Bar-bending shops keep asking us for the same thing. Their people carry reinforcing bars by hand from the cutter to the cage jigs, all day, and they can't find enough people. I want us to build a six-axis robot arm on a floor track, with a gripper for the bars. The shops run it themselves and pay for their own repairs. So their fitters must be able to change any motor with the arm still on its track, and free a stuck joint by hand with the drives switched off. Middle of the market on price: sound, not fancy. Plan on 400 a year.

It carries 150 kg at 3.20 m, gripper included. Joint speeds from the base up are 100, 90, 90, 170, 120 and 190°/s. The track runs at 1 m/s over at least 3.5 m, and the arm's foot stands 900 mm above the plinth, because the benches are set for that. It takes two 16 mm bars at a time, 3.32 m long, held near both ends, and puts the ends down within 5 mm. A second small gripper picks up short single 25 mm bars. A burst hose or a power cut must not drop the bars, and a runaway track drive must not throw the carriage off the end. The tool face is ISO 9409-1-160, so shops can fit other tools. The drive cabinet (400 V, 24 V) and air at 6 bar are there already.

The halls are dry but full of scale and dust, and their cranes lift 2 t. We're a machine shop with a foundry, sheet metal and welding. Our mill covers 1.7 m in one go, and we can cut and harden gears but not grind their flanks.

**Design reasoning**

**What the load does to the joints**

1. **Load cases.** 150 kg weighs 1,472 N. With the forearm level, the tool face is 1,592.5 + 200 mm from the elbow, so the load takes 1,472 × 1.79 = 2.6 kNm there. The forearm's own weight adds an estimated 2.1 kNm. With the lower arm leaned out to 85°, load and links together pull an estimated 13 kNm at the shoulder. These link weights must be confirmed on the scales.

2. **An open chain of links.** A parallel link would let the elbow motor sit low, but its rods would stop the forearm folding through 250°. I put the elbow motor on the elbow and a one-sided lower arm beside the frame. With the lower arm at its limit of 85°, reach is 320 + 1,280 × sin 85° + √(1,592.5² + 200²) = 3,200 mm to the wrist centre.

3. **Springs carry half the shoulder.** Unaided, axis 2 would need nearly twice its 7 kNm reducer. A counterweight would add mass that the track must accelerate. Four nested springs in a swinging barrel pull on an ear 232 mm from the axis. Together they have 76 N/mm, so they give 16 kN upright and 35 kN at 85°, where the lever is 226 mm: 35 × 0.226 = 7.9 kNm. That leaves about 5 kNm there. The most that the drive has to hold is an estimated 5.8 kNm, with the arm some 40° out, where the springs pull less.

**Drives, from the base up**

4. **Cycloidal reducers on axes 1, 2, 3 and 6.** They are bought with their main bearings, which also carry the links.
   - Axis 1 has no weight to hold. Its reducer limits it to 3.1 kNm, with 7.8 kNm at peak for starts.
   - Axis 2: 28 Nm × 261 × 0.85 = 6.2 kNm, against 5.8. At 90°/s the motor turns at 15 × 261 = 3,915 of its 4,000 rpm, the tightest of the speeds.
   - Axis 3: 28 × 205 × 0.85 = 4.9 kNm, against 4.7.
   - Axis 6: 600 Nm, which holds the full load 0.40 m off its axis.

5. **Spur gears on axes 4 and 5.** Hollow reducers would also leave room for cables, but we can cut gears ourselves, and three stages let the motors lie beside the axes. The ratio is 91/17 × 84/18 × 68/18 = 94, giving 1.14 kNm. A load centred 200 mm beyond the tool face needs 1,472 × 0.4 = 0.59 kNm. As we can't grind flanks, the meshes have 0.16, 0.16 and 0.2 mm of play for growth in the quench. Before any growth that is at most 0.0019 rad at the joint, or about 3.2 mm at a bar's end 1.7 m away.

**Keeping the carriage on its rails**

6. **Rails on the girders' outer sides.** On top they would collect scale. Six blocks lie on their sides, each in a channel of its bracket. The bracket stands on the block's flank, so the M10 screws don't carry the weight by friction.

7. **Two girder lengths, one rail.** Each girder is 2,729.5 mm long, with welded-on seat bars of 1,364.5 mm that suit our mill. Each rail runs in one piece across the joint.

8. **Hydraulic end stops.** At 4,000 rpm through 10:1 and a 39 mm pinion radius, a runaway reaches 1.63 m/s. With about 2,850 kg, motor inertia included, that is 3.8 kJ, and the drive pushes in another 11.5 kN × 0.05 m = 0.6 kJ. Two absorbers take 6.8 kJ. Rubber at about 1.3 J/cm³ would need some 1,700 cm³ a side. Each post sees 4.4 kJ / (2 × 0.05 m × 0.8) = 55 kN, which bends its 100 × 40 section, 60 mm below, to 124 MPa.

**Bars that stay held**

9. **A hook tong at each end of a 3,330 mm beam.** Each hook has a vee for each bar. Check valves keep the air in the cylinder, and a spring-applied lock holds the rod with 1,500 N × 32 mm = 48 Nm. The bars ask under 6 Nm a tong for each g. A small parallel gripper on a boom has vee-notched fingers for the 25 mm bars. Held by air alone, they would let go when a hose burst. So a check valve in the gripper traps the air, which keeps its full 700 N on the bar while the arm stops. A built-in spring adds 400 N, which the air can overcome to open the jaws. When the trapped air has leaked away, the spring still presses with 200 N a jaw. At a friction of 0.15 this holds 2 × 200 × 0.15 = 60 N along the bar, and 1.5 m of it weigh 57 N. Spring and valve make the gripper 30 mm longer and 0.7 kg heavier. Without current, the valves feed the closing sides of tongs and gripper.

**Cables and hoses**

10. **Inside where they twist, outside where they serve the tool.** Motor cores, signal pairs and one air hose climb through axis 1 and the lower arm; the wrist motors' leads go on through the forearm tube. At axis 1, 170° over 370 mm is 460°/m, so the cores there are loose and fine-stranded and the pairs thin. From the elbow on, air and tool signals run in an outside conduit. A bought swivel takes them across axis 6, because a close-lying conduit can't follow ±360°.

11. **Brakes.** Each arm motor's brake opens by hand only with its own button and an enabling button held together. The cabinet's 24 V must be on.

**Making it**

- Ductile iron, sand-cast with cores: base, frame, lower arm, elbow housing, arm tube, wrist fork, tilt housing and balancer barrel. At 400 a year patterns pay, and hollow sections put the iron at the outside. Castings carry draft and 4 mm of stock on most machined faces.
- Extender, axis 4 cover and wrist covers: A356, heat-treated by the foundry, to keep weight off the elbow.
- Gears: 16MnCr5, turned, hobbed and case-hardened, with bores and journals ground.
- Track: sawn S235 box section and laser- or flame-cut plate, welded; seats milled and the girders' threads cut after welding.
- Flat covers and cable brackets: laser-cut sheet. The rear cable cap is moulded in ABS.
- Springs: ground, peened and preset, since their wire sees an estimated 870 MPa.
- Bought: motors, reducers, bearings, rails, rack, absorbers, swivel, cylinders and valves.

**Assembly and service**

1. Set and level the trestles, add girders and absorbers, splice, then fit rails, rack, carriage and track drive.
2. Join frame, reducer 1 and base; add motors 1 and 2, reducer 2 and the lower arm.
3. Close the balancer in a press. Jack its rod out through the lid to pin the eye.
4. Build elbow, tube and wrist on the bench; preload the tube's bearings before its wheel goes on. Lift the unit on.
5. Draw in the harness, close the covers, fill oil, grease, and set the joint zeros with the gauge seats.
6. Lower the arm onto its two locating pins and fasten it with eight M24 bolts. Gripper and conduit come last.

For a motor change, prop the arm and drain that gearbox. Motors 1 to 5 and the track's each come off on four screws, motor 5 after the cable cover. Motor 6 comes out forward with its reducer, once the tool flange is off and the sockets on its leads are freed under the cable cover.

**Check against the brief**

- 150 kg at 3.20 m: not yet shown. With the load centred at the tool face, axis 3 has 4% in hand and axis 2 7%, on estimated weights. The links must be weighed before release; if they are heavier, the changes below are needed anyway. Centred 200 mm further out, axis 3 needs an estimated 5.0 kNm against 4.9: missed by a little. Gripper and bars weigh only about 75 kg. A question for the buyer: will any shop hang a full 150 kg tool that far out? If so, axis 3 needs a stronger reducer with a higher ratio; its motor, at 3,075 of 4,000 rpm, can stay. Axis 2, then at 5.8 + 1.472 × 0.2 = 6.1 of its 6.2 kNm, has no room for that reducer's extra weight and needs a stronger balancer.
- Joint speeds and 1 m/s: the motors turn fast enough. Lifting the full load at full speed would take 5.8 kNm × 1.57 rad/s = 9.1 kW on axis 2 and 4.7 × 1.57 = 7.4 kW on axis 3, above their motors' rated 6 kW, so at best short moves can do both; to be tested, once the motors' torque at that speed is checked. If it falls short, both axes need stronger motors.
- Track travel: met, 3,975 mm. Foot height: met, 900 mm.
- Two 16 mm bars, 3.32 m long: met; the tongs stand 3,260 mm apart.
- Bar ends within 5 mm: not shown. Gear play at axes 4 and 5 together can take √2 × 3.2 = 4.5 mm, which leaves 0.5 mm for the other joints, bending and the track. These must be added up, and the wrist's gears paired for less play after hardening; the whole is to be tested.
- 25 mm bars: met; the fingers open to 32 mm.
- Bars held without air or power: the tongs hold theirs by the sum above, to be tested. The small gripper isn't yet shown to hold short bars of up to 1.5 m near the middle: 60 N against 57 N is 5%, on an assumed friction. That must be measured, and the spring made stronger if it slips. A question for the buyer: is any short bar longer? If so, the gripper needs a stronger spring.
- Runaway: by the sums above the stops hold; to be tested. The arm is overloaded, so it and the absorbers must be inspected afterwards.
- ISO 9409-1-160, 400 V, 24 V, 6 bar: met.
- Dust: gaskets, lip seals and wipers are fitted, but rack and rails have no covers. They must get some; then to be tested.
- Motor changes on the track: met.
- Freeing a joint by hand: all six arm brakes have a button; the push that each joint then needs is to be tested. Every joint but axis 1 can drop when released, axes 2 and 3 under up to 5.8 and 4.7 kNm, so arm and tool must be slung first. The track's brake opens only from the cabinet, and needs a button that works with the drives off.
- 2 t crane: met; the arm is an estimated 1.3 to 1.45 t and the track goes up in parts.
- Our mill and gear limits: met; the lower arm's milled faces span 1,609 of 1,700 mm, the longer girders are milled half at a time, and no flank is ground.
- Price: not costed; the bought parts must be quoted and our own hours added up.

Weak spots, all still open:
- The stretched arm rocks on its carriage at an estimated 15 to 18 Hz, so accelerations must be tuned. If the bars then settle too slowly, the carriage plate must be stiffer.
- Beyond about +100° on axis 5 the conduit bends too tightly; taught moves must stay clear. The conduit needs a longer loop, or the controller a limit there.
- Axis 1's stop holds the drive's push, but not a full-speed crash. At the 119°/s that a runaway motor reaches (4,000 rpm through 202:1), the payload alone, 3.4 m out, carries ½ × 150 × 7.06² = 3.7 kJ into a 10 mm pad. A bent stop pin can be changed only with the frame off its base. This one can't stay: before release the stop must be rebuilt to take the energy of the whole stretched arm, fully loaded, at that speed and with the motor still pushing. That energy has still to be worked out, and the stroke it needs may cost some swing.

None of the changes named above is in the model yet: it still has axis 1's stop with the 10 mm pad, the present axis 3 reducer and balancer, and the small gripper's 400 N spring.

design.py (build123d, millimetres) builds the pieces and their assembly, and ends with product, the parts list, where each made piece names the folder of its shop programs. Its other words: bodies: what moves as one, the first standing still; joins: how the copies of a body hold; joints: a tree, each at 0 in the pose drawn; stops: copies that meet at the end of a range; loops: pins that close a linkage; couples: gears, screws, belts and cables; springs: their two ends; order: each copy with the way it comes from, and how far; show: about six seconds of the product at work; stands: false if it is held, hung or bolted down; mounted: what a wall, door or bench holds; yearly: how many are made in a year; spec: the ratings, loads, sizes and flows of such a product; drives: what moves each axis; tools: tool points with their payload; harnesses: wires and cables with their ends, holds and runs, cut to length; tolerances: datums, sizes and fits that matter, by piece. Part 1 of 7:

FILE: design.py
"""Six-axis industrial robot, 150 kg at 3.20 m, on a floor track, with a beam gripper for reinforcing bars."""

import math
from functools import cache
from typing import NamedTuple

from build123d import *


# ---------------------------------------------------------------- words that the sizes are written in


def on_x(x, y=0, z=0, way=1):
    return Plane((x, y, z), x_dir=(0, 1, 0), z_dir=(way, 0, 0))


def on_y(y, x=0, z=0, way=-1):
    return Plane((x, y, z), x_dir=(1, 0, 0), z_dir=(0, way, 0))


def on_z(z, x=0, y=0, way=1):
    return Plane((x, y, z), x_dir=(1, 0, 0), z_dir=(0, 0, way))


def polar(radius, angle):
    return radius * math.cos(math.radians(angle)), radius * math.sin(math.radians(angle))


def ring(diameter, count, start=None):
    """Points of a bolt circle; without a start angle they straddle the centre lines."""
    return [polar(diameter / 2, (180 / count if start is None else start) + k * 360 / count) for k in range(count)]


def grid(xs, ys):
    return [(x, y) for x in xs for y in ys]


def corners(length, width):
    return grid((-length / 2, length / 2), (-width / 2, width / 2))


def row(pitch, count):
    return [(k - (count - 1) / 2) * pitch for k in range(count)]


def inset(circles, by):
    return [(x, y, r - by) for x, y, r in circles]


def tangents(circles):
    """For circles (x, y, r) listed anticlockwise: the angle at which a belt round them leaves each one."""
    pairs = zip(circles, circles[1:] + circles[:1])
    return [math.degrees(math.atan2(b[1] - a[1], b[0] - a[0]) - math.acos((a[2] - b[2]) / math.dist(a[:2], b[:2]))) for a, b in pairs]


def belt(circles):
    """The outline of a belt round those circles."""
    leave, edges = tangents(circles), []
    spot = lambda c, angle: Vector(c[0], c[1]) + Vector(polar(c[2], angle))
    for k, circle in enumerate(circles):
        middle = leave[k - 1] + (leave[k] - leave[k - 1]) % 360 / 2
        edges.append(Edge.make_three_point_arc(spot(circle, leave[k - 1]), spot(circle, middle), spot(circle, leave[k])))
        edges.append(Edge.make_line(spot(circle, leave[k]), spot(circles[(k + 1) % len(circles)], leave[k])))
    return edges


def round_rim(circles, count, shift=0.5):
    """Evenly spaced points along such a belt, symmetric about the middle of its first arc."""
    edges = belt(circles)
    rim = Wire(edges)
    spots = [rim.position_at((edges[0].length / 2 / rim.length + (k + shift) / count) % 1) for k in range(count)]
    return [(round(p.X, 1), round(p.Y, 1)) for p in spots]


def chamfered(points):
    """A lathe profile in which (radius, height, size) stands for a chamfered corner."""
    profile = []
    for k, point in enumerate(points):
        if len(point) == 2:
            profile.append(point)
            continue
        for other in (points[k - 1], points[(k + 1) % len(points)]):
            share = point[2] / math.dist(point[:2], other[:2])
            profile.append(tuple(round(a + (b - a) * share, 3) for a, b in zip(point[:2], other[:2])))
    return profile


def annulus(bore, outside, start, end):
    return [(bore / 2, start), (outside / 2, start), (outside / 2, end), (bore / 2, end)]


class Screws(NamedTuple):
    """A screwed joint. The face is the tapped one and looks toward the heads, which bear at grip above it."""

    size: int
    length: int
    face: Plane
    points: list
    grip: float


class Seat(NamedTuple):
    """A machined face or bore: its floor, its diameter or (length, width), and the height that is cleared above it."""

    floor: Plane
    size: float | tuple
    height: float


class Motor(NamedTuple):
    side: int
    length: int
    flange: int
    spigot: int
    circle: int
    screw: int
    shaft: int


class Reducer(NamedTuple):
    """Along its axis from the case's mounting face: the pilot lies behind it; flange, nose and carrier face in front."""

    diameter: int
    flange: int
    pilot: int
    back: int
    nose: int
    carrier: int
    face: int
    spigot: int
    input: int


class Gear(NamedTuple):
    module: int
    teeth: int
    backlash: float  # by which its teeth are thinned

    @property
    def radius(self):
        return self.module * self.teeth / 2

    @property
    def tip(self):
        return self.radius + self.module


# ---------------------------------------------------------------- sizes

PITCH = {3: 0.5, 4: 0.7, 5: 0.8, 6: 1, 8: 1.25, 10: 1.5, 12: 1.75, 14: 1.5, 16: 2, 18: 1, 20: 2.5, 24: 3, 36: 3, 64: 2}  # M14, M18, M36 and M64 are fine
CLEARANCE = {3: 3.4, 4: 4.5, 5: 5.5, 6: 6.6, 8: 9, 10: 11, 12: 13.5, 16: 17.5, 20: 22, 24: 26}
COUNTERBORE = {5: 10, 6: 13, 8: 15, 10: 18, 12: 20, 16: 26}
STOCK = 4  # on the machined faces of castings
DRAFT = 1.5
SEAT_CORNER = 11  # of milled pads
BACKLASH = 0.12
TIGHT = 0.04  # by which a bore is under its bearing's outer ring
PILOT_PLAY = 0.15  # of a reducer's spigots in their milled bores
BRACKET_THICK, BEND_R = 6, 6
GASKET, GASKET_GAP = 3, 2  # closed-cell foam, free and squeezed
ZERO_SEAT = (8, 10)  # a reamed hole each side of an axis takes the gauge by which its zero is set
PLUG_THREAD, NIPPLE_THREAD = (14, 14), (6, 8)  # size and depth, for taper plugs DIN 906 and grease nipples DIN 71412

# Links, and each axis: (angle as drawn, least, most)
SHOULDER_X, SHOULDER_Z = 320, 780
LOWER_ARM, ELBOW_RISE, FOREARM, HAND = 1280, 200, 1592.5, 200
AXES = {1: (-90, -170, 170), 2: (2.5, -65, 85), 3: (22.5, -180, 70), 4: (180, -300, 300), 5: (28, -130, 130), 6: (181.5, -360, 360)}

# Bought drives, at catalogue sizes
LARGE_MOTOR = Motor(side=176, length=330, flange=20, spigot=130, circle=200, screw=10, shaft=35)
MEDIUM_MOTOR = Motor(side=126, length=230, flange=14, spigot=110, circle=145, screw=8, shaft=25)
SMALL_MOTOR = Motor(side=100, length=220, flange=11, spigot=80, circle=115, screw=8, shaft=20)
REDUCER_1 = Reducer(diameter=436, flange=45, pilot=360, back=54, nose=75, carrier=310, face=85, spigot=180, input=144)
REDUCER_2 = Reducer(diameter=410, flange=45, pilot=350, back=50, nose=75, carrier=290, face=85, spigot=160, input=56)
REDUCER_3 = Reducer(diameter=340, flange=30, pilot=284, back=28, nose=70, carrier=236, face=80, spigot=130, input=40)
REDUCER_6 = Reducer(diameter=186, flange=25, pilot=150, back=30, nose=42, carrier=120, face=47, spigot=52, input=28)
INPUT_REACH = {2: 35, 3: 160}  # from the flanges of motors 2 and 3 to the backs of their reducers

# Gears
DRIVE_PINION, CENTRE_GEAR = Gear(3, 26, BACKLASH), Gear(3, 114, BACKLASH)
# The wrist's gears have 0.16, 0.16 and 0.2 of play a mesh, for what they grow and warp in the quench; about 4 arcmin stay at the joint.
FAST_BACKLASH, OUTPUT_BACKLASH = 0.08, 0.1
MOTOR_PINION, FIRST_WHEEL = Gear(2, 18, FAST_BACKLASH), Gear(2, 68, FAST_BACKLASH)
SECOND_PINION, SECOND_WHEEL = Gear(2, 18, FAST_BACKLASH), Gear(2, 84, FAST_BACKLASH)
THIRD_PINION, OUTPUT_WHEEL = Gear(3, 17, OUTPUT_BACKLASH), Gear(3, 91, OUTPUT_BACKLASH)
FIRST_CENTRES = MOTOR_PINION.radius + FIRST_WHEEL.radius
SECOND_CENTRES = SECOND_PINION.radius + SECOND_WHEEL.radius
THIRD_CENTRES = THIRD_PINION.radius + OUTPUT_WHEEL.radius
# Depths in the gear cases of axes 4 and 5, from the motor's flange
NEAR_BEARING, CASE_FLOOR, FIRST_PLANE, SECOND_PLANE, FAR_BEARING, CASE_DEPTH = 6, 20, 23, 58, 81, 101
# Bearings and seals: bore, outside, width
SHAFT_BEARING, TILT_BEARING, EYE_BEARING = (20, 47, 14), (90, 125, 18), (50, 90, 23)
FRONT_BEARING, REAR_BEARING = (150, 225, 48), (120, 180, 38)
TUBE_SEAL, SMALL_SEAL, EYE_SEAL = (200, 230, 15), (90, 110, 10), (60, 90, 10)
CENTRE_BEARING, CENTRE_SEAL = (120, 150, 16), (105, 130, 12)
NEAR_SEAT, FAR_SEAT = SHAFT_BEARING[1] - 0.01, SHAFT_BEARING[1]  # K7 in the housings; H7 in the covers, which slide on by hand
END_FLOAT = 0.5  # the bearing in the housing locates each pinion shaft; the other floats this far off its seat's floor in the cover
COVER_DOWEL, DOWEL_PLAY = (10, 24), 0.06  # a round and a diamond one locate each gear cover
SHANK_OVERSIZE = 0.024  # the p6 shank of a diamond pin

# Base
BASE_TOP, BASE_R, BASE_FRONT, BASE_SIDE, BASE_REAR = 200, 350, 377, 360, 627
FOOT_SEAT = 42
FOOT = [(270, 130), (BASE_FRONT, 190, 15), (BASE_FRONT, BASE_SIDE, 30), (182, BASE_SIDE, 15), (130, 270)]
RIB_ANGLES = [7.5 + 15 * k for k in range(-10, 10)]
BOX = [(-395, -190, 20), (-395, 190, 20), (-442, 290, 20), (-589, 290, 16), (-589, -290, 16), (-442, -290, 20)]
BOX_ROOM = [(-416, -184, 10), (-416, 184, 10), (-456, 269, 10), (-566, 269, 10), (-566, -269, 10), (-456, -269, 10)]
BOX_FLOOR = 14
FOOT_BOLTS = Screws(24, 100, on_z(0), [polar(400, 45 + 90 * k + side) for k in range(4) for side in (-7.5, 7.5)], FOOT_SEAT + 4)
GUIDE_PINS, GUIDE_PIN, GUIDE_PIN_PLAY = [(355, 290), (-355, -290)], (16, 50), 0.14
JACK_HOLES, EYE_HOLES = corners(580, 680), corners(668, 652)
LIFTING_EYE = (20, 30, 40, 72)  # DIN 580: thread, its length, inside and outside of the ring
FOOT_TOP = FOOT_SEAT + 3
LID_THICK, PANEL_THICK, PANEL, PANEL_WINDOW = 3, 4, (276, 150, 8), (220, 96, 12)
LID_SCREWS = Screws(6, 16, on_z(BASE_TOP), grid((-408,), (-165, 165)) + grid((-510,), (-277, 277)) + grid((-575,), (-200, 200)), GASKET_GAP + LID_THICK)
PANEL_FACE = on_x(-580, z=100, way=-1)
PANEL_SCREWS = Screws(6, 16, PANEL_FACE, corners(250, 124), GASKET_GAP + PANEL_THICK)
PANEL_SOCKETS, AIR_INLET = (-66, 66), (0, -28)
EARTH_FACE = on_z(172, -510, -246)  # spot-faced and left bare
STOP_BLOCK, STOP_PAD = (80, 40), (70, 36, 4, 10)  # the pad: length, height, corner radius, thickness
STOP_SCREWS = Screws(16, 70, on_z(BASE_TOP, x=-300), [(0, 0)], 45)
STOP_DOWELS = grid((-24, 24), (0,))  # take the blow; reamed through block and base together
CARRIER_1_SCREWS = Screws(12, 50, on_z(BASE_TOP, way=-1), ring(270, 20), 30)
# The centre tube stands in the carrier and is the inner wall of the oil room of axis 1
CARRIER_1_BORE, BASE_HOLE_R = 124, 82
CENTRE_TUBE_SCREWS = Screws(5, 12, on_z(BASE_TOP - 6, way=-1), ring(146, 4), 5)
CENTRE_GEAR_Z, CENTRE_BEARINGS_Z, CENTRE_SEAL_Z = 344, (307, 368), 397
# Reducer 1 drains from the gap over its seal, down through its carrier and along a gallery to a plug in the base's front
SUMP, DRAIN_BORE, DRAIN_RING = 8, 10, (13, 2)
DRAIN_WAY, DRAIN_1 = on_z(BASE_TOP, 142), on_x(294, z=186)

# Frame
SKIRT_R, SKIRT_Z, DECK_Z = 250, 208, 388
DRUM_R, DRUM_Y, FRAME_SIDE = 226, -60, 286
RIM_R, HOOD_R, HOOD_Y = 210, 150, 76  # inside the rim round reducer 2's flange; inside the hood over motor 2, and its edge
# The pedestal sweeps back toward the hatch. Its sections: (y, x and z of the knee, x at the top)
PEDESTAL_FOOT, PEDESTAL_TOP = 342, 660
PEDESTAL_ROWS = [(DRUM_Y - STOCK, 400, 500, 500), (40, 378, 474, 462), (150, 342, 432, 378), (FRAME_SIDE + STOCK, 316, 400, 320)]
ZERO_PAD = on_z(SHOULDER_Z + DRUM_R + 12, SHOULDER_X, -20)
MOUNT_1 = on_z(BASE_TOP + REDUCER_1.face, way=-1)
MOUNT_2 = on_y(DRUM_Y, SHOULDER_X, SHOULDER_Z)
MOTOR_1_ANGLE = 135
MOTOR_1_FACE = Plane((*polar(DRIVE_PINION.radius + CENTRE_GEAR.radius, MOTOR_1_ANGLE), 405), x_dir=polar(1, MOTOR_1_ANGLE))
MOTOR_2_FACE = on_y(DRUM_Y + REDUCER_2.back + INPUT_REACH[2], SHOULDER_X, SHOULDER_Z, way=1)
CASE_1_SCREWS = Screws(16, 70, MOUNT_1, ring(400, 16), REDUCER_1.flange)
CASE_2_SCREWS = Screws(12, 70, MOUNT_2, ring(382, 32), REDUCER_2.flange)
HATCH_FACE = on_y(FRAME_SIDE, 195, 528, way=1)
HATCH, HATCH_WINDOW, HATCH_THICK = (204, 224, 10), (170, 190, 16), 3
HATCH_SCREWS = Screws(6, 16, HATCH_FACE, grid(row(184, 2), row(102, 3)), GASKET_GAP + HATCH_THICK)
HATCH_INSIDE = HATCH_FACE.offset(GASKET_GAP)
ENTRY, ENTRY_WINDOW, ENTRY_BORE = (96, 70, 8), (60, 44, 12), 26  # seals the cables' way into the boards' recess
ENTRY_SCREWS = Screws(5, 25, on_x(84, 135, 545, way=-1), corners(82, 56), 16)
STOP_PIN_FACE, STOP_PIN_D = on_z(310, x=300, way=-1), 40
STOP_PIN_SCREW = Screws(12, 70, STOP_PIN_FACE, [(0, 0)], 52)
SLEEVE_D, SLEEVE_SPIGOT = 94, 114
SLEEVE_SCREWS = Screws(6, 16, on_z(405), ring(144, 3, 60), 6)
TRUNNION_X, TRUNNION_Z, BALANCER_Y = -385, 600, -205
LUG_INSIDE, LUG_OUTSIDE, LUG_R, LUG_BORE = 191, 235, 58, 60
LUG_WIDTH = LUG_OUTSIDE - LUG_INSIDE
LUG_FACES = [on_y(BALANCER_Y + way * LUG_OUTSIDE, TRUNNION_X, TRUNNION_Z, way) for way in (-1, 1)]
LUG_NIPPLES = [on_z(TRUNNION_Z + LUG_R + 14, TRUNNION_X, face.offset(-LUG_WIDTH / 2).origin.Y) for face in LUG_FACES]
BUSH_LENGTH, TRUNNION_SEAL = 35, (50, 60, 4)  # each nipple feeds a grooved bush between two seals, whose lips let old grease out
DAMPER_2_FACES = [on_z(821, 43, -34), on_z(622, 531, -188).rotated((0, -9, 0))]  # the lower arm's lug meets the first, its front the second
# Axis 1's filler and the drain of the floor round its reducer; axis 2's filler and level plug
FRAME_PLUGS = [on_z(DECK_Z - 2, -20, -150), Plane((*polar(SKIRT_R + 4, -70), 332), z_dir=(*polar(1, -70), 0)), *(MOTOR_2_FACE.shift_origin(MOTOR_2_FACE.origin + v) for v in ((0, 0, 122), (108, 0, -60)))]
DRAIN_2 = on_y(DRUM_Y - STOCK, SHOULDER_X, SHOULDER_Z - 240)  # from a sump under the oil room
FORK_BOSSES = [(-12, 412), (55, 412), (55, 500), (55, 588)]
SKIRT_BOSS = on_y(SKIRT_R + 8, 26, 268, way=1)
GUIDE_SCREWS = Screws(8, 16, Plane((100, -335, DECK_Z + 6), x_dir=(0, 1, 0)), grid((145, 175), (0,)), BRACKET_THICK)
RISER_Z = 500
RISER_SCREWS = Screws(8, 16, on_x(84, 24, RISER_Z, way=-1), grid((28, 48), (0,)), BRACKET_THICK)

# Lower arm: sections (height, half width, inner face, outer face, bevel)
ARM_PARTING = -236
ARM_ROWS = [(0, 156, -150, -350, 24), (170, 146, -150, -356, 34), (340, 128, -148, -357, 44), (560, 117, -146, -356, 44),
            (760, 112, -172, -355, 42), (960, 111, -176, -355, 40), (1120, 118, -178, -355, 34), (LOWER_ARM, 136, -204, -350, 22)]
ARM_WALL = 10
HUB_2_R, HUB_3_R, CUP_2_R, CUP_3_R = 166, 146, 140, 120
MOUNT_3 = on_y(-125)
CARRIER_2_SCREWS = Screws(16, 50, on_y(DRUM_Y - REDUCER_2.face), ring(220, 18), 26)
CARRIER_3_SCREWS = Screws(12, 70, on_y(MOUNT_3.origin.Y - REDUCER_3.face, z=LOWER_ARM), ring(180, 18), 45)
EAR_REACH, EAR_R, EAR_GAP = 232, 54, 56
EAR_X, EAR_Z = polar(EAR_REACH, math.degrees(math.atan2(TRUNNION_Z - SHOULDER_Z, TRUNNION_X - SHOULDER_X)))  # toward the trunnions with the arm upright
EAR_FLOOR, EAR_FACE = on_y(-152, EAR_X, EAR_Z), on_y(-267, EAR_X, EAR_Z)
EAR_SCREW = Screws(16, 70, EAR_FLOOR, [(0, 0)], 47)
ARM_WINDOWS = (560, 860)
ARM_HOLES = grid((-70, 70), (480, 620))  # in its inner face
DRESS_PADS = {380: (76, 28), 700: (76, 28), 1000: (100, 68)}  # on its outer face, for a dress pack: height, and size
DRESS_HOLES = grid((-22, 22), (380, 700, 980)) + grid((-36, 36), (1020,)) + grid((-45, 45), (255,))
ARM_PAD = (44, 64, 10, 20)  # width, length, corner radius, thickness
PAD_SCREWS = Screws(6, 16, on_x(118, -215, 650), grid((0,), (-18, 18)), 6)

# Elbow housing; axis 4 runs along x at ELBOW_RISE
HOUSING_FRONT, HOUSING_REAR, GEAR_4_X, SPLIT_4_X = 245, -350, -190, -268
FRONT_BEARING_X, REAR_BEARING_X, TUBE_SEAL_X = 170, -127, 226
# A nut of their own bears on the rear cone and preloads the tube's bearings, cold and before the wheel goes on
PRELOAD_NUT, PRELOAD_NUT_X = (120, 155, 20), REAR_BEARING_X - REAR_BEARING[2]
NUT_PORT = on_y(146, PRELOAD_NUT_X - PRELOAD_NUT[2] / 2, ELBOW_RISE, way=1)  # to readjust, a key frees the nut through it and a pin holds it while the tube turns
MOTOR_3_FACE = on_y(MOUNT_3.origin.Y + REDUCER_3.back + INPUT_REACH[3], way=1)
CASE_3_SCREWS = Screws(12, 50, MOUNT_3, ring(312, 24), REDUCER_3.flange)
TRAIN_4 = (9, 4, 110)  # direction from each shaft to the next, from the tube to the motor
TRAIN_5 = (180, 180, 180)


def shaft_centres(train):
    """Output wheel, third pinion, second pinion and motor."""
    centres = [(0, 0)]
    for distance, angle in zip((THIRD_CENTRES, SECOND_CENTRES, FIRST_CENTRES), train):
        centres.append(tuple(a + b for a, b in zip(centres[-1], polar(distance, angle))))
    return centres


SHAFTS_4, SHAFTS_5 = shaft_centres(TRAIN_4), shaft_centres(TRAIN_5)
GEAR_4_FACE = on_x(GEAR_4_X, z=ELBOW_RISE)
MOTOR_4_FACE = on_x(GEAR_4_X, SHAFTS_4[3][0], ELBOW_RISE + SHAFTS_4[3][1])
CASE_4 = [(0, 0, 166), (262, 32, 97), (231, 111, 94)]
COVER_4_SCREWS = Screws(8, 25, on_x(SPLIT_4_X, z=ELBOW_RISE, way=-1), [(y, -z) for y, z in round_rim(inset(CASE_4, 11), 14)], 11)
COVER_4_DOWELS = [(y, -z) for y, z in round_rim(inset(CASE_4, 11), 2, 0)]
CAP_FACE = on_x(GEAR_4_X - CASE_DEPTH, z=ELBOW_RISE, way=-1)
CAP_R = 112
CAP_SCREWS = Screws(6, 12, CAP_FACE, ring(204, 6, 0), 3)
DAMPER_3_FACES = [on_x(149, -212, 200, way=-1), Plane((239, -212, 70), x_dir=(0, 1, 0), z_dir=(-math.cos(math.radians(70)), 0, -math.sin(math.radians(70))))]
HOUSING_PLUGS = [on_z(-176, 0, -60, way=-1), on_x(-176, -60, 0, way=-1), *(on_y(66, x, way=1) for x in (-110, 110))]
COVER_4_PLUGS = [CAP_FACE.shift_origin(CAP_FACE.origin + v) for v in ((0, 205, 125), (0, 130, -75))]
SADDLE_SCREWS = Screws(8, 16, on_z(ELBOW_RISE + 135, x=40), corners(120, 60), BRACKET_THICK)
SPARE_BOSSES = grid((-180,), (-30, 30))  # for further equipment, on the same pad

# Arm tube and extender, along axis 4
TUBE_R, COLLAR_R, TUBE_END, EXTENDER, SPIGOT_D = 88, 114, 690, 410, 160
WHEEL_4_BORE, LOCK_NUT = 110, (100, 130, 20)
WHEEL_4_KEY = (28, 16, 40)  # DIN 6885 B: width, height, length
WINDOW_X, WINDOW, WINDOW_COVER = 425, (140, 56), (186, 84)
WINDOW_SCREWS = [Screws(5, 12, on_y(way * 90, WINDOW_X, way=way), corners(160, 24), 3) for way in (-1, 1)]
TUBE_SCREWS = Screws(12, 50, on_x(TUBE_END, way=-1), ring(202, 12), 25)
FLANGE_DOWEL = (0, 101)  # a diamond one beside each flange's spigot clocks the wrist to the tube
NECK_R = TUBE_R + 0.5  # of the turned seats behind the flanges

# Wrist, about its centre; the gears lie toward -y
WRIST_BACK = TUBE_END + EXTENDER - FOREARM
FORK_HALF, FORK_BOSS, FORK_THROAT, SPLIT_5_Y, CABLE_CHEEK_Y, CABLE_COVER_Y = 100, 88, -262, -145, 160, 193
GEAR_CHEEK = [(0, 0, 168), (-372, 0, 98)]
CABLE_CHEEK = [(0, 0, 116), (-392, 42, 66), (-392, -42, 66)]
GEAR_5_FACE = on_y(-FORK_HALF, way=1)
MOTOR_5_FACE = on_y(-FORK_HALF, SHAFTS_5[3][0], way=1)
MOTOR_PAD = (142, 40)  # side and corner radius of the seats of motors 4 and 5
WRIST_SCREWS = Screws(12, 50, on_x(WRIST_BACK, way=-1), TUBE_SCREWS.points, TUBE_SCREWS.grip)
COVER_5_SCREWS = Screws(8, 25, on_y(SPLIT_5_Y), round_rim(inset(GEAR_CHEEK, 12), 22), 12)
COVER_5_DOWELS = round_rim(inset(GEAR_CHEEK, 12), 2, 0)
FORK_WALL, CHEEK_CLIP, LEADS_CLIP = 8, (-240, 76), (10, 83)
CABLE_COVER_SCREWS = Screws(6, 16, on_y(CABLE_CHEEK_Y, way=1), round_rim(inset(CABLE_CHEEK, 9), 10), 6)
TILT_BEARING_Y, TILT_SEAL_Y = 103, 91
FORK_PLUGS = [on_x(FORK_THROAT, z=z) for z in (-45, 45)]  # close the holes by which the fork is held for machining
# Two degrees past each end of axis 5, a side of the tilt housing's ear meets a buffer square on; a wedge on the gear cheek backs both buffers
WRIST_BUFFER, TILT_EAR, TILT_EAR_X = (36, 20, 8), (38, 142), 103
DAMPER_5_FACES = [Plane(Rot(Y=way * (AXES[5][2] + 2)) * on_z(-way * (TILT_EAR[1] / 2 + WRIST_BUFFER[1]), TILT_EAR_X, -81, way).location) for way in (-1, 1)]
# The sockets of motor 6 stand on a bracket under the cable cover, where fingers get round their plugs
SOCKET_BRACKET, SOCKET_SHEET = (42, 52, 64), 3
SOCKET_BRACKET_SCREWS = Screws(6, 12, Plane((-85, FORK_HALF + CASE_FLOOR, 54), x_dir=(-1, 0, 0), z_dir=(0, 1, 0)), grid((18, 34), (0,)), SOCKET_SHEET)
SOCKET_HOLES, SOCKET_THREAD, SOCKET_MOUTH = grid(row(36, 2), (36,)), 16, 17
POST_SCREWS = Screws(8, 16, Plane((-425, 18, -118), x_dir=polar(1, -65), z_dir=(0, 0, -1)), grid((30,), (-14, 14)), BRACKET_THICK)
SPARE_POST = POST_SCREWS._replace(face=POST_SCREWS.face.offset(2 * POST_SCREWS.face.origin.Z).reverse())  # the same pad on the other side
TILT_R, TILT_HALF, TILT_BACK = 95, 86, -62
MOUNT_6 = on_x(125)
MOTOR_6_FACE = on_x(MOUNT_6.origin.X - REDUCER_6.back, way=-1)
WHEEL_5_SCREWS = Screws(10, 80, on_y(-TILT_HALF + 4), ring(64, 3, 40) + ring(64, 3, 80), 63)
WHEEL_5_DOWELS, DOWEL = ring(64, 3, 0), (12, 30)  # carry the torque of axis 5
JOURNAL_SCREWS = Screws(8, 60, on_y(TILT_HALF - 4, way=1), ring(68, 6), 45)
CASE_6_SCREWS = Screws(8, 40, MOUNT_6, ring(168, 16), REDUCER_6.flange)
FLANGE_SCREWS = Screws(8, 25, MOUNT_6.offset(REDUCER_6.face), ring(80, 12), 11)
FLANGE_THICK = HAND - FLANGE_SCREWS.face.origin.X
# Reducer 6 is filled and drained through its carrier by the plug in the flange; an O-ring round the spigot seals the two
FLANGE_RING, FLANGE_GLAND = (REDUCER_6.spigot, 2), (57.4, 1.5)  # the gland's diameter and depth
TOOL_HOLES = ring(160, 12, 90)  # ISO 9409-1-160-11-M12: the first hole takes the dowel
MOTOR_SCREWS = {axis: Screws(motor.screw, length, face, ring(motor.circle, 4), motor.flange) for axis, motor, length, face in (
    (1, LARGE_MOTOR, 40, MOTOR_1_FACE), (2, LARGE_MOTOR, 40, MOTOR_2_FACE), (3, LARGE_MOTOR, 40, MOTOR_3_FACE),
    (4, MEDIUM_MOTOR, 30, MOTOR_4_FACE), (5, MEDIUM_MOTOR, 30, MOTOR_5_FACE), (6, SMALL_MOTOR, 25, MOTOR_6_FACE))}

# The mouths of each link's zero seats
ZERO_SEATS = {"Base": [on_z(BASE_TOP, y=-274)], "Frame": [on_y(-SKIRT_R - 6, z=217), ZERO_PAD.shift_origin(ZERO_PAD.origin + (0, 20, 0))],
              "Lower arm": [on_z(303, y=-40), on_x(-HUB_3_R, ARM_PARTING + 12, LOWER_ARM, way=-1)], "Elbow housing": [on_x(-172, -100, way=-1), on_z(ELBOW_RISE + 136, 190)],
              "Arm tube": [on_z(TUBE_SEAL[0] / 2, 254)], "Wrist fork": [on_x(CABLE_CHEEK[0][2], 130)], "Tilt housing": [on_y(TILT_R, 100, way=1)], "Tool flange": [on_x(100, z=18)]}

# Balancer, along x from its trunnions
BARREL_R, BARREL_BORE_R, BARREL_BACK, BARREL_FRONT, BARREL_NOSE, BARREL_BOSS = 170, 160, -170, 345, 375, 187
SPRING_BACK, SPRING_FRONT = -130, 320
# Nested springs, 16 kN with the arm upright and 35 kN at 85 degrees: outside, wire, working coils, free length, hand
SPRINGS = {"Outer": (298, 19, 6, 940, "right"), "Second": (254, 19, 6.25, 750, "left"), "Third": (210, 19, 6.75, 590, "right"), "Inner": (166, 16, 8.5, 560, "left")}
# Each stands a step further forward than the one round it: the piston's steps centre them from inside, the barrel's from outside
SPRING_STEP = 5
SPRING_SEATS = {name: k * SPRING_STEP for k, name in enumerate(SPRINGS)}
SPRING_STAIR = [(SPRINGS[name][0] / 2 + 1.5, seat - rise) for name, seat in SPRING_SEATS.items() if seat for rise in (SPRING_STEP, 0)]
JACK_THREAD = 24  # a screw through the lid pushes the rod out while the eye is pinned or unpinned
ROD_D, GUIDE_D, PIVOT_D = 60, 90, 50
EYE_X = math.hypot(SHOULDER_X - TRUNNION_X, SHOULDER_Z - TRUNNION_Z) - EAR_REACH  # with the arm upright
EYE_R, EYE_THICK, EYE_WIDTH, ROD_END = 62, 45, 64, 390
EYE_NIPPLE = Plane((*polar(EYE_R, 125), EYE_THICK / 2), z_dir=(*polar(1, 125), 0))  # feeds the groove round the eye's bearing
GUIDE_NIPPLE, ROD_WIPER = on_z(81, BARREL_NOSE - 9), (ROD_D, 70, 7)
BARREL_SCREWS = Screws(12, 35, on_x(BARREL_BACK, way=-1), ring(346, 8), 15)
DOME_SCREWS = Screws(6, 12, BARREL_SCREWS.face.offset(BARREL_SCREWS.grip), ring(160, 4), 4)
BARREL_VENTS = ring(191, 4, 0)
ROD_GUIDE_SCREWS = Screws(8, 25, on_x(BARREL_NOSE), ring(116, 4), 10)
TRUNNION_SCREWS = [Screws(16, 70, on_y(way * (BARREL_BOSS - 9), way=way), [(0, 0)], 51) for way in (-1, 1)]

# Turned pieces: (radius, height) or (radius, height, chamfer). A fit's play or interference is on the shaft.
JOURNAL_R, PRESS = SHAFT_BEARING[0] / 2 + 0.005, 0.025  # k5 journals; wheels are shrunk on
FIRST_BORE, SECOND_BORE, DRIVE_BORE = 26, 38, LARGE_MOTOR.shaft - 2 * PRESS
SECOND_SEAT_R = SECOND_BORE / 2 + 0.035
FAR_END = FAR_BEARING + SHAFT_BEARING[2]
THIRD_TEETH, SECOND_TEETH = (21.5, 56.5), (57, 79)
THIRD_SHAFT = chamfered([(0, NEAR_BEARING), (JOURNAL_R, NEAR_BEARING, 1), (JOURNAL_R, CASE_FLOOR), (13, CASE_FLOOR), (13, THIRD_TEETH[0]), (THIRD_PINION.tip, THIRD_TEETH[0]),
                         (THIRD_PINION.tip, THIRD_TEETH[1]), (21.5, THIRD_TEETH[1]), (21.5, SECOND_PLANE), (SECOND_SEAT_R, SECOND_PLANE), (SECOND_SEAT_R, 79, 1), (13, 79), (13, FAR_BEARING),
                         (JOURNAL_R, FAR_BEARING), (JOURNAL_R, FAR_END, 1), (0, FAR_END)])
SECOND_SHAFT = chamfered([(0, NEAR_BEARING), (JOURNAL_R, NEAR_BEARING, 1), (JOURNAL_R, CASE_FLOOR), (FIRST_BORE / 2 + PRESS, CASE_FLOOR, 1), (FIRST_BORE / 2 + PRESS, 41), (15, 41), (15, SECOND_TEETH[0]),
                          (SECOND_PINION.tip, SECOND_TEETH[0]), (SECOND_PINION.tip, SECOND_TEETH[1]), (13, SECOND_TEETH[1]), (13, FAR_BEARING),
                          (JOURNAL_R, FAR_BEARING), (JOURNAL_R, FAR_END, 1), (0, FAR_END)])


def wheel_blank(gear, hole, width):
    return chamfered([(hole / 2, 0, 1), (gear.tip, 0), (gear.tip, width), (hole / 2, width, 1)])


FIRST_BLANK, SECOND_BLANK, DRIVE_BLANK = wheel_blank(FIRST_WHEEL, FIRST_BORE, 18), wheel_blank(SECOND_WHEEL, SECOND_BORE, 20), wheel_blank(DRIVE_PINION, DRIVE_BORE, 24)
OUTPUT_TEETH = (FIRST_PLANE, FIRST_PLANE + 32)
WHEEL_4_HUB = 13
WHEEL_4_BLANK = chamfered([(WHEEL_4_BORE / 2, WHEEL_4_HUB, 1), (70, WHEEL_4_HUB, 1), (70, OUTPUT_TEETH[0]), (OUTPUT_WHEEL.tip, OUTPUT_TEETH[0]), (OUTPUT_WHEEL.tip, OUTPUT_TEETH[1]), (WHEEL_4_BORE / 2, OUTPUT_TEETH[1], 1)])
WHEEL_4_KEYWAY = (WHEEL_4_KEY[0], WHEEL_4_BORE / 2 + 6.4)
WHEEL_5_FOOT, TILT_JOURNAL_R = on_z(-18), TILT_BEARING[0] / 2 - 0.02
WHEEL_5_BLANK = chamfered([(0, WHEEL_5_FOOT.origin.Z), (TILT_JOURNAL_R, WHEEL_5_FOOT.origin.Z, 1), (TILT_JOURNAL_R, 21), (51, 21), (51, OUTPUT_TEETH[0]), (OUTPUT_WHEEL.tip, OUTPUT_TEETH[0]), (OUTPUT_WHEEL.tip, OUTPUT_TEETH[1]), (0, OUTPUT_TEETH[1])])
WHEEL_HOLES, WHEEL_HOLE = ring(190, 8), 40  # to lighten the output wheels
KEY = (10, 20.8)  # DIN 6885 keyway for a 35 mm shaft: width, and reach from the axis
SHAFT_OUT, SMALL_SHAFT_OUT = 62, 22
SHAFT_END, INPUT_BORE = on_z(-SHAFT_OUT, way=-1), LARGE_MOTOR.shaft + 0.02
INPUT_SCREW, SUN_SCREW = Screws(8, 110, SHAFT_END, [(0, 0)], 95), Screws(8, 25, SHAFT_END, [(0, 0)], 11.5)  # hold the keyed input gears on their motors
SMALL_INPUT_SCREW = Screws(5, 12, on_z(-SMALL_SHAFT_OUT, way=-1), [(0, 0)], 2)
JOURNAL = chamfered([(23, 0, 1), (TILT_JOURNAL_R, 0, 1), (TILT_JOURNAL_R, 39), (51, 39), (51, JOURNAL_SCREWS.grip, 1), (23, JOURNAL_SCREWS.grip, 3)])
TOOL_FLANGE = chamfered([(0, 7), (REDUCER_6.spigot / 2, 7), (REDUCER_6.spigot / 2, FLANGE_GLAND[1], 0.3), (FLANGE_GLAND[0] / 2, FLANGE_GLAND[1]), (FLANGE_GLAND[0] / 2, 0),
                         (66, 0, 1), (66, 8), (100, 8, 1.5), (100, FLANGE_THICK, 1.5),
                         (50, FLANGE_THICK, 1), (50, FLANGE_THICK - 8), (0, FLANGE_THICK - 8)])  # ISO 9409-1-160: recess 100 H7
CENTRING_RING = chamfered([(47, 0), (49.98, 0, 1), (49.98, 14, 1), (47, 14)])
CABLE_SLEEVE = chamfered([(42, -245, 3), (SLEEVE_D / 2, -245, 1), (SLEEVE_D / 2, -5), (SLEEVE_SPIGOT / 2 - 0.1, -5, 1), (SLEEVE_SPIGOT / 2 - 0.1, 0), (79, 0),
                          (79, SLEEVE_SCREWS.grip, 1), (42, SLEEVE_SCREWS.grip, 5)])
CENTRE_SPIGOT_R, CENTRE_GROOVE = CARRIER_1_BORE / 2 - 0.02, (CARRIER_1_BORE - 4.6, -12, -8)  # the O-ring's groove: diameter, from, to
CENTRE_TUBE = chamfered([(48.5, -204, 0.5), (CENTRE_SEAL[0] / 2, -204, 2), (CENTRE_SEAL[0] / 2, -20), (CENTRE_SPIGOT_R, -20, 1), (CENTRE_SPIGOT_R, 0), (78, 0),
                         (78, CENTRE_TUBE_SCREWS.grip, 0.5), (48.5, CENTRE_TUBE_SCREWS.grip, 1)])
STOP_PIN = chamfered([(6.75, 0), (STOP_PIN_D / 2 - 0.03, 0, 1), (STOP_PIN_D / 2 - 0.03, 102, 1.5), (10, 102), (10, STOP_PIN_SCREW.grip), (6.75, STOP_PIN_SCREW.grip)])
PISTON = chamfered([(ROD_D / 2, -22, 1), (70, -22), (148, -10), (148, 0, 1), *SPRING_STAIR, (65, SPRING_SEATS["Inner"]), (65, 22, 2), (ROD_D / 2, 22, 1)])
# Held by the flats on its head, the rod is tightened in the eye with 500 Nm, to twice the springs' pull. Two set screws then stand in the thread's relief
ROD_THREAD, ROD_RELIEF, SET_SCREW = (36, ROD_END + 14, ROD_END + 44), 31, (8, 16)
ROD_FLATS = [Seat(on_y(way * 65 / 2, z=SPRING_BACK - 28, way=way), (64, 40), 6) for way in (-1, 1)]
PISTON_ROD = chamfered([(0, SPRING_BACK - 34), (36, SPRING_BACK - 34, 1), (36, SPRING_BACK - 22), (ROD_D / 2 - 0.04, SPRING_BACK - 22), (ROD_D / 2 - 0.04, ROD_END, 1.5),
                        (ROD_THREAD[0] / 2, ROD_END), (ROD_THREAD[0] / 2, ROD_THREAD[2], 2.5), (0, ROD_THREAD[2])])
WIPER_FLOOR = ROD_GUIDE_SCREWS.grip - ROD_WIPER[2]
ROD_GUIDE = chamfered([(ROD_D / 2, -90, 1), (38, -90, 1), (GUIDE_D / 2 - 0.03, -55), (GUIDE_D / 2 - 0.03, 0), (68, 0), (68, ROD_GUIDE_SCREWS.grip, 1),
                       (ROD_WIPER[1] / 2, ROD_GUIDE_SCREWS.grip, 1), (ROD_WIPER[1] / 2, WIPER_FLOOR), (ROD_D / 2, WIPER_FLOOR, 0.5)])
GUIDE_FEED = GUIDE_NIPPLE.origin.X - BARREL_NOSE
GUIDE_GROOVE = (ROD_D + 4, GUIDE_FEED - 4, GUIDE_FEED + 4)  # for grease: diameter, from, to
TRUNNION_R, TRUNNION_HEAD = PIVOT_D / 2 - 0.025, 57.3
TRUNNION = chamfered([(8.75, 0), (TRUNNION_R, 0, 1), (TRUNNION_R, TRUNNION_HEAD), (38, TRUNNION_HEAD), (38, 68, 2), (13, 68), (13, TRUNNION_SCREWS[0].grip), (8.75, TRUNNION_SCREWS[0].grip)])
EYE_SHAFT = chamfered([(8.75, 1), (PIVOT_D / 2 - 0.015, 1, 1), (PIVOT_D / 2 - 0.015, 64.5), (29.98, 64.5, 1), (29.98, 117, 1), (13, 117), (13, EAR_SCREW.grip), (8.75, EAR_SCREW.grip)])
EYE_SPACER = chamfered([(PIVOT_D / 2 + 0.1, 28, 0.5), (29.98, 28, 0.5), (29.98, 41.5, 1), (PIVOT_D / 2 + 0.1, 41.5, 0.5)])
DOME = chamfered([(0, 14), (38, 14), (60, 0), (90, 0), (90, DOME_SCREWS.grip, 1), (68, DOME_SCREWS.grip), (42, 20), (0, 20)])

# Boards behind the hatch, in its plane: centre, size and posts
MEASURING_BOARD = ((0, 36), (150, 100), corners(138, 88))
BRAKE_BOARD = ((0, -56), (150, 64), grid((-69, 0, 69), (-26, 26)))
BUTTONS = [(x, -16) for x in row(18, 7)]  # the enabling button, then one for each axis
POST_HEIGHT, BOARD_THICK = 12, 1.6
BOARD_SCREWS = Screws(3, 6, HATCH_INSIDE.offset(-POST_HEIGHT).reverse(), [(x + u, -y - v) for (x, y), _, posts in (MEASURING_BOARD, BRAKE_BOARD) for u, v in posts], BOARD_THICK)
GUARD_CENTRE = (0, BRAKE_BOARD[0][1] - BUTTONS[0][1])  # a frame that stands above the brake buttons
GUARD_SCREWS = Screws(4, 10, HATCH_INSIDE.offset(HATCH_THICK), grid((-74, 74), GUARD_CENTRE[1:]), 6)
BATTERY_SCREWS = Screws(4, 10, on_y(-50, 200, 440, way=1), grid((-42, 42), (0,)), 3)
SOCKET_SCREWS = Screws(4, 10, PANEL_FACE.offset(PANEL_SCREWS.grip), [(x + u, v) for x in PANEL_SOCKETS for u, v in corners(83, 32)], 5)

# Angle brackets: foot, upright, width
GUIDE_BRACKET, RISER_BRACKET, RING_POST = (192, 130, 40), (60, 72, 40), (44, 110, 50)
RING_SCREWS = Screws(8, 16, on_x(0, z=95), grid((-14, 14), (0,)), BRACKET_THICK)
RING_CENTRE, RING_WAY, RING_R = (-30, 0, 168), (14, 3, -2), 60  # its ball joint is locked askew

# A swivel between flange and tool plate takes air and signals across axis 6, so the conduit ends on the tilt housing and can lie close.
# From the flange's face, with x out of it and z up as drawn
SWIVEL_LENGTH, SWIVEL_CORE_R, SWIVEL_R, SWIVEL_FLANGE = 40, 90, 108, (124, 9)
SWIVEL_INLETS = [on_y(-158, 9, z) for z in (-38, -10)]  # signals, air
SWIVEL_STEMS, STEM_HOLE = [(-15, 109), (-55, 96)], 26  # their outlets reach through the tool plate
TORQUE_ARM_WIDTH = 38
TORQUE_FOOT_SCREWS = Screws(6, 16, on_z(-SWIVEL_R, 100, way=-1), grid((0,), row(18, 2)), BRACKET_THICK)  # on the tilt housing
TORQUE_HEAD_SCREWS = TORQUE_FOOT_SCREWS._replace(face=on_z(SWIVEL_R, 19))
HOSE_ARM = (192, 30, 40)
HOSE_ARM_FACE = Plane((34, -320, 30), x_dir=(0, 1, 0), z_dir=(-1, 0, 0))
HOSE_ARM_WING = [(20, 12), (20, 46, 6), (-58, 58, 10), (-84, 84, 6), (-117, 51, 8), (-78, 12, 10)]  # across and up its upright
HOSE_ARM_SCREWS = Screws(8, 16, HOSE_ARM_FACE.offset(BRACKET_THICK), grid((154, 182), (0,)), 10)

# Cable clips: bore, and the face that each is screwed to, with x along the cable
CLIPS = {
    "base": (30, on_z(BOX_FLOOR, -436, -29)),
    "deck": (30, Plane((29, 24, RISER_Z), x_dir=(0, 0, 1), z_dir=(0, -1, 0))),
    "guide": (30, Plane((100, -335, 505), x_dir=(1, 0, 1), z_dir=(0, -1, 0))),
    "arm low": (30, Plane((-10, -336, ARM_WINDOWS[0]), x_dir=(0, 0, 1), z_dir=(0, 1, 0))),
    "arm high": (30, Plane((-10, -336, ARM_WINDOWS[1]), x_dir=(0, 0, 1), z_dir=(0, 1, 0))),
    "elbow": (30, Plane((160, -205, 226), x_dir=(0, -1, 0))),
    "left": (26, Plane((160, 0, ELBOW_RISE), x_dir=(0, *polar(1, -50)), z_dir=(0, *polar(1, 40))).offset(142)),
    "rear": (18, Plane((-50, 136, ELBOW_RISE), x_dir=(3, 0, 2), z_dir=(0, 1, 0))),
    "cheek": (18, on_y(FORK_HALF + CASE_FLOOR, *CHEEK_CLIP, way=1)),
    "leads": (5, on_y(FORK_HALF + CASE_FLOOR, *LEADS_CLIP, way=1)),
    "conduit top": (49, Plane((218, 20, ELBOW_RISE + 172), x_dir=polar(1, 22))),
    "conduit arm": (49, Plane((-32, HOSE_ARM_FACE.origin.Y, 103), x_dir=(1, 0, -1), z_dir=(0, -1, 0)))}
WASHER_SIZES, RIVET_NUT = {"Washer": (6.4, 12, 1.6), "Wrist washer": (13, 24, 2.5)}, (6, 9, 14)  # hole, outside, length
CONDUIT_CLIP = CLIPS["conduit top"][0]
TRUMPET_R, TRUMPET_ANGLE, TRUMPET_THREAD = 90, 26, (54, 8)  # a flare, screwed onto the clamp on the hose arm, eases the conduit into it


def clip_holes(hole):
    """The conduit's clamps are wide, and have two screws."""
    return grid(row(24, 2 if hole == CONDUIT_CLIP else 1), (0,))


# Junction box on the elbow, on its saddle
SADDLE = (170, 100, 100, 40)  # length, inside width, height, flange
JUNCTION_BOX, JUNCTION_BOX_X = (240, 280, 130), 35
BOX_SCREWS = Screws(8, 16, on_z(SADDLE[2], way=-1), corners(120, 150), BRACKET_THICK)

# Track, along y; heights from the floor
CARRIAGE_Z = 900
RACK_TEETH, RACK_SIDE, RACK_PITCH = 560, 29, math.pi * DRIVE_PINION.module
SECTION_LENGTH, SECTION_GAP, TRACK_JOINT_Y = 2729.5, 0.5, -490
SECTIONS_Y = [TRACK_JOINT_Y + y for y in row(SECTION_LENGTH + SECTION_GAP, 2)]
BEAM, BEAM_X, BEAM_Z = (200, 250, 12), 420, 700
BEAM_TOP, BEAM_SIDE = BEAM_Z + BEAM[1] / 2, BEAM_X + BEAM[0] / 2
SEAT_BAR, SEAT_HEIGHT = 15, 10  # flat bars on the girders, milled after welding to a seat and a shoulder
SEAT_LENGTH = (SECTION_LENGTH - SECTION_GAP) / 2  # half a girder is milled at a time
SEATS_Y = row(SEAT_LENGTH + SECTION_GAP, 2)
RAIL_FOOT, RACK_FOOT = BEAM_SIDE + SEAT_HEIGHT, BEAM_TOP + SEAT_HEIGHT
SPLICE_SCREWS = Screws(16, 35, on_x(BEAM_X - BEAM[0] / 2, z=BEAM_Z, way=-1), grid((-110, -45, 45, 110), (-60, 60)), 20)  # join the girders end to end
LEG_X, LEG_PITCH, COLUMN, TIE, PLATE = 620, 1060, (160, 160, 6), (120, 120, 5), 20
LEGS_Y = [y + step for y in SECTIONS_Y for step in row(LEG_PITCH, 3)]
SHOE_Z = BEAM_Z - BEAM[1] / 2 - PLATE
COLUMN_TOP = SHOE_Z - PLATE
SIDE_TIE_Z, TROUGH_Z = 225, 170
TIES_Z = [(COLUMN_TOP if k else TROUGH_Z) - TIE[1] / 2 for k in range(len(LEGS_Y))]  # the first lies under the chain's trough
GUSSET = 12
FLOOR_PLATE = 25  # its anchors in the plinth belong to the plant
COLUMN_FOOT = FLOOR_PLATE + PLATE
ANCHOR_BOLTS = Screws(20, 40, on_z(FLOOR_PLATE), corners(250, 250), PLATE)
JACK_SCREWS = Screws(20, 40, on_z(COLUMN_FOOT), corners(120, 250) + grid((125,), (-60, 60)), PLATE)  # level the trestles
TRACK_EARTH = on_z(COLUMN_FOOT, -125)
CAP_SIDE, SHOE_WIDTH, PUSH_LUG = 290, 260, (50, 45)
SHOE_BOLTS = Screws(20, 40, on_z(SHOE_Z), grid((-58, 104), (-55, 55)), PLATE)
PUSH_SCREWS = [Screws(12, 45, on_y(way * (CAP_SIDE / 2 + PLATE), 110, SHOE_Z + PLATE / 2, way), [(0, 0)], 45 - PLATE - (CAP_SIDE - SHOE_WIDTH) / 2) for way in (-1, 1)]  # shift the girders
RAIL_Z, RAIL, BLOCK = 780, (45, 38), (139, 86, 60)  # size 45 profile rail: width, height; block: length, width, height over the rail's foot
RAIL_LENGTH = 2 * SECTION_LENGTH + SECTION_GAP  # in one piece across the girders' joint
RAIL_SCREWS = Screws(12, 45, Plane.XY, grid(row(105, 52), (0,)), 21)
RACK_X = BEAM_X - 70  # pitch line
RACK_SCREWS = Screws(8, 40, Plane.XY, grid(row((SECTION_LENGTH + SECTION_GAP) / 8, 16), (-15,)), 20)
RACK_SCREWS_X = RACK_X - RACK_SCREWS.points[0][1]
# Across each bar from its row of screws: free edge, shoulder, other edge
RAIL_SEAT, RACK_SEAT = (-25, RAIL[0] / 2, 35), (-19, RACK_X + RACK_SIDE - DRIVE_PINION.module - RACK_SCREWS_X, 26)
CARRIAGE, CARRIAGE_Y = (1260, 1290, 30), -205  # from plate that is bought ground on both faces
BLOCKS_Y = [CARRIAGE_Y + y for y in row(530, 3)]
HANGER, HANGER_FLANGE = (220, 149, 40), 100  # thickness and reach count from the block's face; the top is faced from 150 bar
HANGER_LIP, BLOCK_PLAY = 5, 0.1  # each block lies in a channel: the hanger stands on its upper flank, and the lower one stops it lifting
HANGER_X, FLANGE_SCREWS_X = RAIL_FOOT + BLOCK[2], 515
BLOCK_SCREWS = Screws(10, 45, on_z(BLOCK[2]), corners(60, 60), 29)
HANGER_SCREWS = Screws(12, 50, on_z(-CARRIAGE[2]), [(way * x, y + step) for way in (-1, 1) for x in (HANGER_X + HANGER[2] / 2, FLANGE_SCREWS_X) for y in BLOCKS_Y for step in row(150, 2)], CARRIAGE[2])
DRIVE_X, DRIVE_Y, DRIVE_PLATE = RACK_X - DRIVE_PINION.radius, -735, (260, 200, 15)
DRIVE_PLATE_SCREWS = Screws(12, 35, Plane.XY, corners(226, 166), DRIVE_PLATE[2])
GEARBOX_SCREWS = Screws(10, 25, on_z(DRIVE_PLATE[2]), corners(204, 90), 15)
GEARBOX_HEIGHT = 150
TRACK_MOTOR_SCREWS = MOTOR_SCREWS[1]._replace(face=on_z(DRIVE_PLATE[2] + GEARBOX_HEIGHT))
# A post at each girder's end carries a hydraulic buffer, whose cap the carriage plate's edge meets. A pair stops the loaded carriage from the motor's top speed, with the drive still pushing.
# The post stands against the girder's end face, and is butt-welded right through to its top and bottom walls
END_STOP, END_STOP_FOOT = (100, 40, 375), BEAM_Z - BEAM[1] / 2 - 15
BUFFER_THREAD, BUFFER_BODY, BUFFER_STROKE, BUFFER_ROD = 64, 140, 50, 20  # a size M64x2 shock absorber
BUFFER_BUTTON, BUFFER_CAP, BUFFER_NUT = (48, 26), (60, 24, 14), (76, 10)  # diameter, length, and the cap's thickness over the button
BUFFER_NOSE = 7  # by which the body stands out of the post
BUFFER_REACH = BUFFER_NOSE + BUFFER_STROKE + BUFFER_BUTTON[1] + BUFFER_CAP[2]
BUFFER_X, BUFFER_Z = 450, CARRIAGE_Z - CARRIAGE[2] / 2
BUFFER_SEAT = on_y(-END_STOP[1] / 2, z=BUFFER_Z - END_STOP_FOOT)
TRACK_ENDS = [TRACK_JOINT_Y + y for y in row(RAIL_LENGTH, 2)]  # at the posts' inner faces
TRAVEL = [end - way * (BUFFER_REACH + CARRIAGE[1] / 2) - CARRIAGE_Y for way, end in zip((-1, 1), TRACK_ENDS)]  # from where the carriage is drawn to where it touches the caps
HOME_SWITCH, HOME_THREAD = on_z(0, -450, -820), 18
HOME_CAM, HOME_CAM_Y = (40, 120), HOME_SWITCH.origin.Y + TRAVEL[0] + 50  # the track's zero, at its near end
REGULATOR_SCREWS = Screws(6, 16, on_z(0, -420, -700), grid((-24, 24), (80,)), 5)
CHAIN_X, CHAIN, CHAIN_BEND = -10, (180, 56, 70), 250  # width, height, pitch
TROUGH, TROUGHS_Y, TROUGH_FEET_Y = (1500, 200, 60, 3), (-2650, -4150), (-2100, -3800, -4700)
CHAIN_STAND, CHAIN_STAND_Y = (90, 214, TROUGH_Z, 40), -800
STAND_SCREWS = Screws(8, 16, Plane.XY, corners(50, 264), BRACKET_THICK)
CHAIN_FIXED_Y, CHAIN_BEND_Y = -1990, -3700
CHAIN_SCREWS = Screws(6, 12, Plane.XY, grid((-62, 62), (0,)), 6)
CHAIN_LANES = {"Power": (64, 26), "Track": (28, 19), "Signal": (-26, 10), "Air": (-50, 10.5), "Home": (-68, 6)}  # each lead's place across the chain, and its hole in the combs
GLIDE_SCREWS = Screws(8, 16, on_z(COLUMN_TOP, CHAIN_X), grid((-122, 122), (0,)), 6)  # saddles carry the upper run when the carriage is far away

# Gripper: x out of the swivel, y along the beam, z up
TOOL_PLATE = (300, 340, 40)
TOOL_PLATE_Z = -20
GRIPPER_BEAM = (50, 100, 3, 3330)
GRIPPER_BEAM_X, GRIPPER_BEAM_Y, GRIPPER_BEAM_Z = TOOL_PLATE[2] + GRIPPER_BEAM[0] / 2, 35, -116
BEAM_SECTION = on_y(GRIPPER_BEAM_Y, GRIPPER_BEAM_X, GRIPPER_BEAM_Z)
UNDER_BEAM = on_z(GRIPPER_BEAM_Z - GRIPPER_BEAM[1] / 2, GRIPPER_BEAM_X)
TONG_SPAN = 3260
TONGS_Y = [GRIPPER_BEAM_Y + y for y in row(TONG_SPAN, 2)]
TOOL_SCREWS = Screws(12, 80, on_x(0), TOOL_HOLES[1:], SWIVEL_LENGTH + 23)  # through plate and swivel into the flange
BEAM_SCREWS = Screws(10, 25, on_x(TOOL_PLATE[2], z=GRIPPER_BEAM_Z), corners(220, 64), GRIPPER_BEAM[2])
CYLINDER_SCREWS = Screws(8, 12, UNDER_BEAM, [(0, y + step) for y in TONGS_Y for step in (-22, 22)], GRIPPER_BEAM[2])
CYLINDER, CYLINDER_BORE = (76, 86), 63  # side and length of a compact cylinder
CYLINDER_MOUNT = (100, 76, 12)  # the plate between it and the beam
MOUNT_SCREWS = Screws(6, 16, on_z(CYLINDER[1]), corners(60, 56), 5)
# If a hose bursts, check valves on the cylinder keep its air in. A spring-applied lock holds the rod against opening until the opening port has air
ROD_LOCK, CHECK_VALVE = (20.1, 52, 4, 22), (18, 66, 16)  # the lock's bore, outside, from, to; the valve block's width, length, height
TONG_PLATE = 10
TONG_SCREWS = Screws(6, 20, on_z(0, way=-1), corners(60, 60), TONG_PLATE)
HOOK_PIVOT, ROD_PIN, HOOK_THICK, CHEEK_Y = (-32, -62), (0, -50), 10, 13
HOOK_SLOT = (14, 8.4, 4.2, (ROD_PIN[0] - 0.5, ROD_PIN[1]))  # square to the rod when the tong is shut, so that clamping puts no side load on the cylinder
BAR, BARS_Z = (16, TONG_SPAN + 60), (-150, -166)
BOOM = (120, 120, 5, 275)
VALVE_SCREWS = Screws(5, 12, on_z(BOOM[1] / 2, 200), grid((-82, 82), (0,)), 6)
BOOM_SCREWS = Screws(10, 30, on_x(TOOL_PLATE[2]), corners(184, 80), TONG_PLATE)
BOOM_END = TOOL_PLATE[2] + 2 * TONG_PLATE + BOOM[3]
ADAPTER = (100, 100, 95)
ADAPTER_SCREWS = Screws(8, 80, on_x(BOOM_END), corners(76, 76), 70)
GRIPPER = (70, 96, 160)  # with room for its closing spring and check valve
GRIPPER_SCREWS = Screws(8, 110, on_x(BOOM_END + ADAPTER[2]), [(-24, -18), (24, 18)], 95)
JAW_OPEN, JAW_LENGTH = 16, 37
FINGER_SCREWS = Screws(6, 20, GRIPPER_SCREWS.face.offset(GRIPPER[2] + 4), grid((0,), (-46, -34, 34, 46)), 10)
HOSE_CLIPS = {f"{name} {place}": (12, Plane((GRIPPER_BEAM_X - 8, y, UNDER_BEAM.origin.Z), x_dir=(0, 1, 0), z_dir=(0, 0, -1)))
              for name, way, end in zip(("near", "far"), (-1, 1), TONGS_Y) for place, y in (("inner", way * 620), ("middle", way * 980), ("outer", end - way * 260))}
BEAM_CLIPS = {"conduit end": (CONDUIT_CLIP, Plane((TOOL_PLATE[2] + GRIPPER_BEAM[0], -422, GRIPPER_BEAM_Z + 10), x_dir=(0, 0, 1), z_dir=(1, 0, 0))), **HOSE_CLIPS}
CLIPS |= BEAM_CLIPS
PLAIN_CLIPS = {name: hole for name, (hole, _) in CLIPS.items() if name != "conduit arm"}
CLIP_SCREWS = {name: Screws(6, 12, face, clip_holes(hole), 3) for name, (hole, face) in CLIPS.items()}

# Where each link stands
BASE = Pos(Z=CARRIAGE_Z) * Rot(Z=90)
FRAME = BASE * Rot(Z=AXES[1][0])
ARM = FRAME * Pos(SHOULDER_X, 0, SHOULDER_Z) * Rot(Y=AXES[2][0])
HOUSING = ARM * Pos(Z=LOWER_ARM) * Rot(Y=AXES[3][0])
TUBE = HOUSING * Pos(Z=ELBOW_RISE) * Rot(X=AXES[4][0])
WRIST = TUBE * Pos(X=FOREARM)
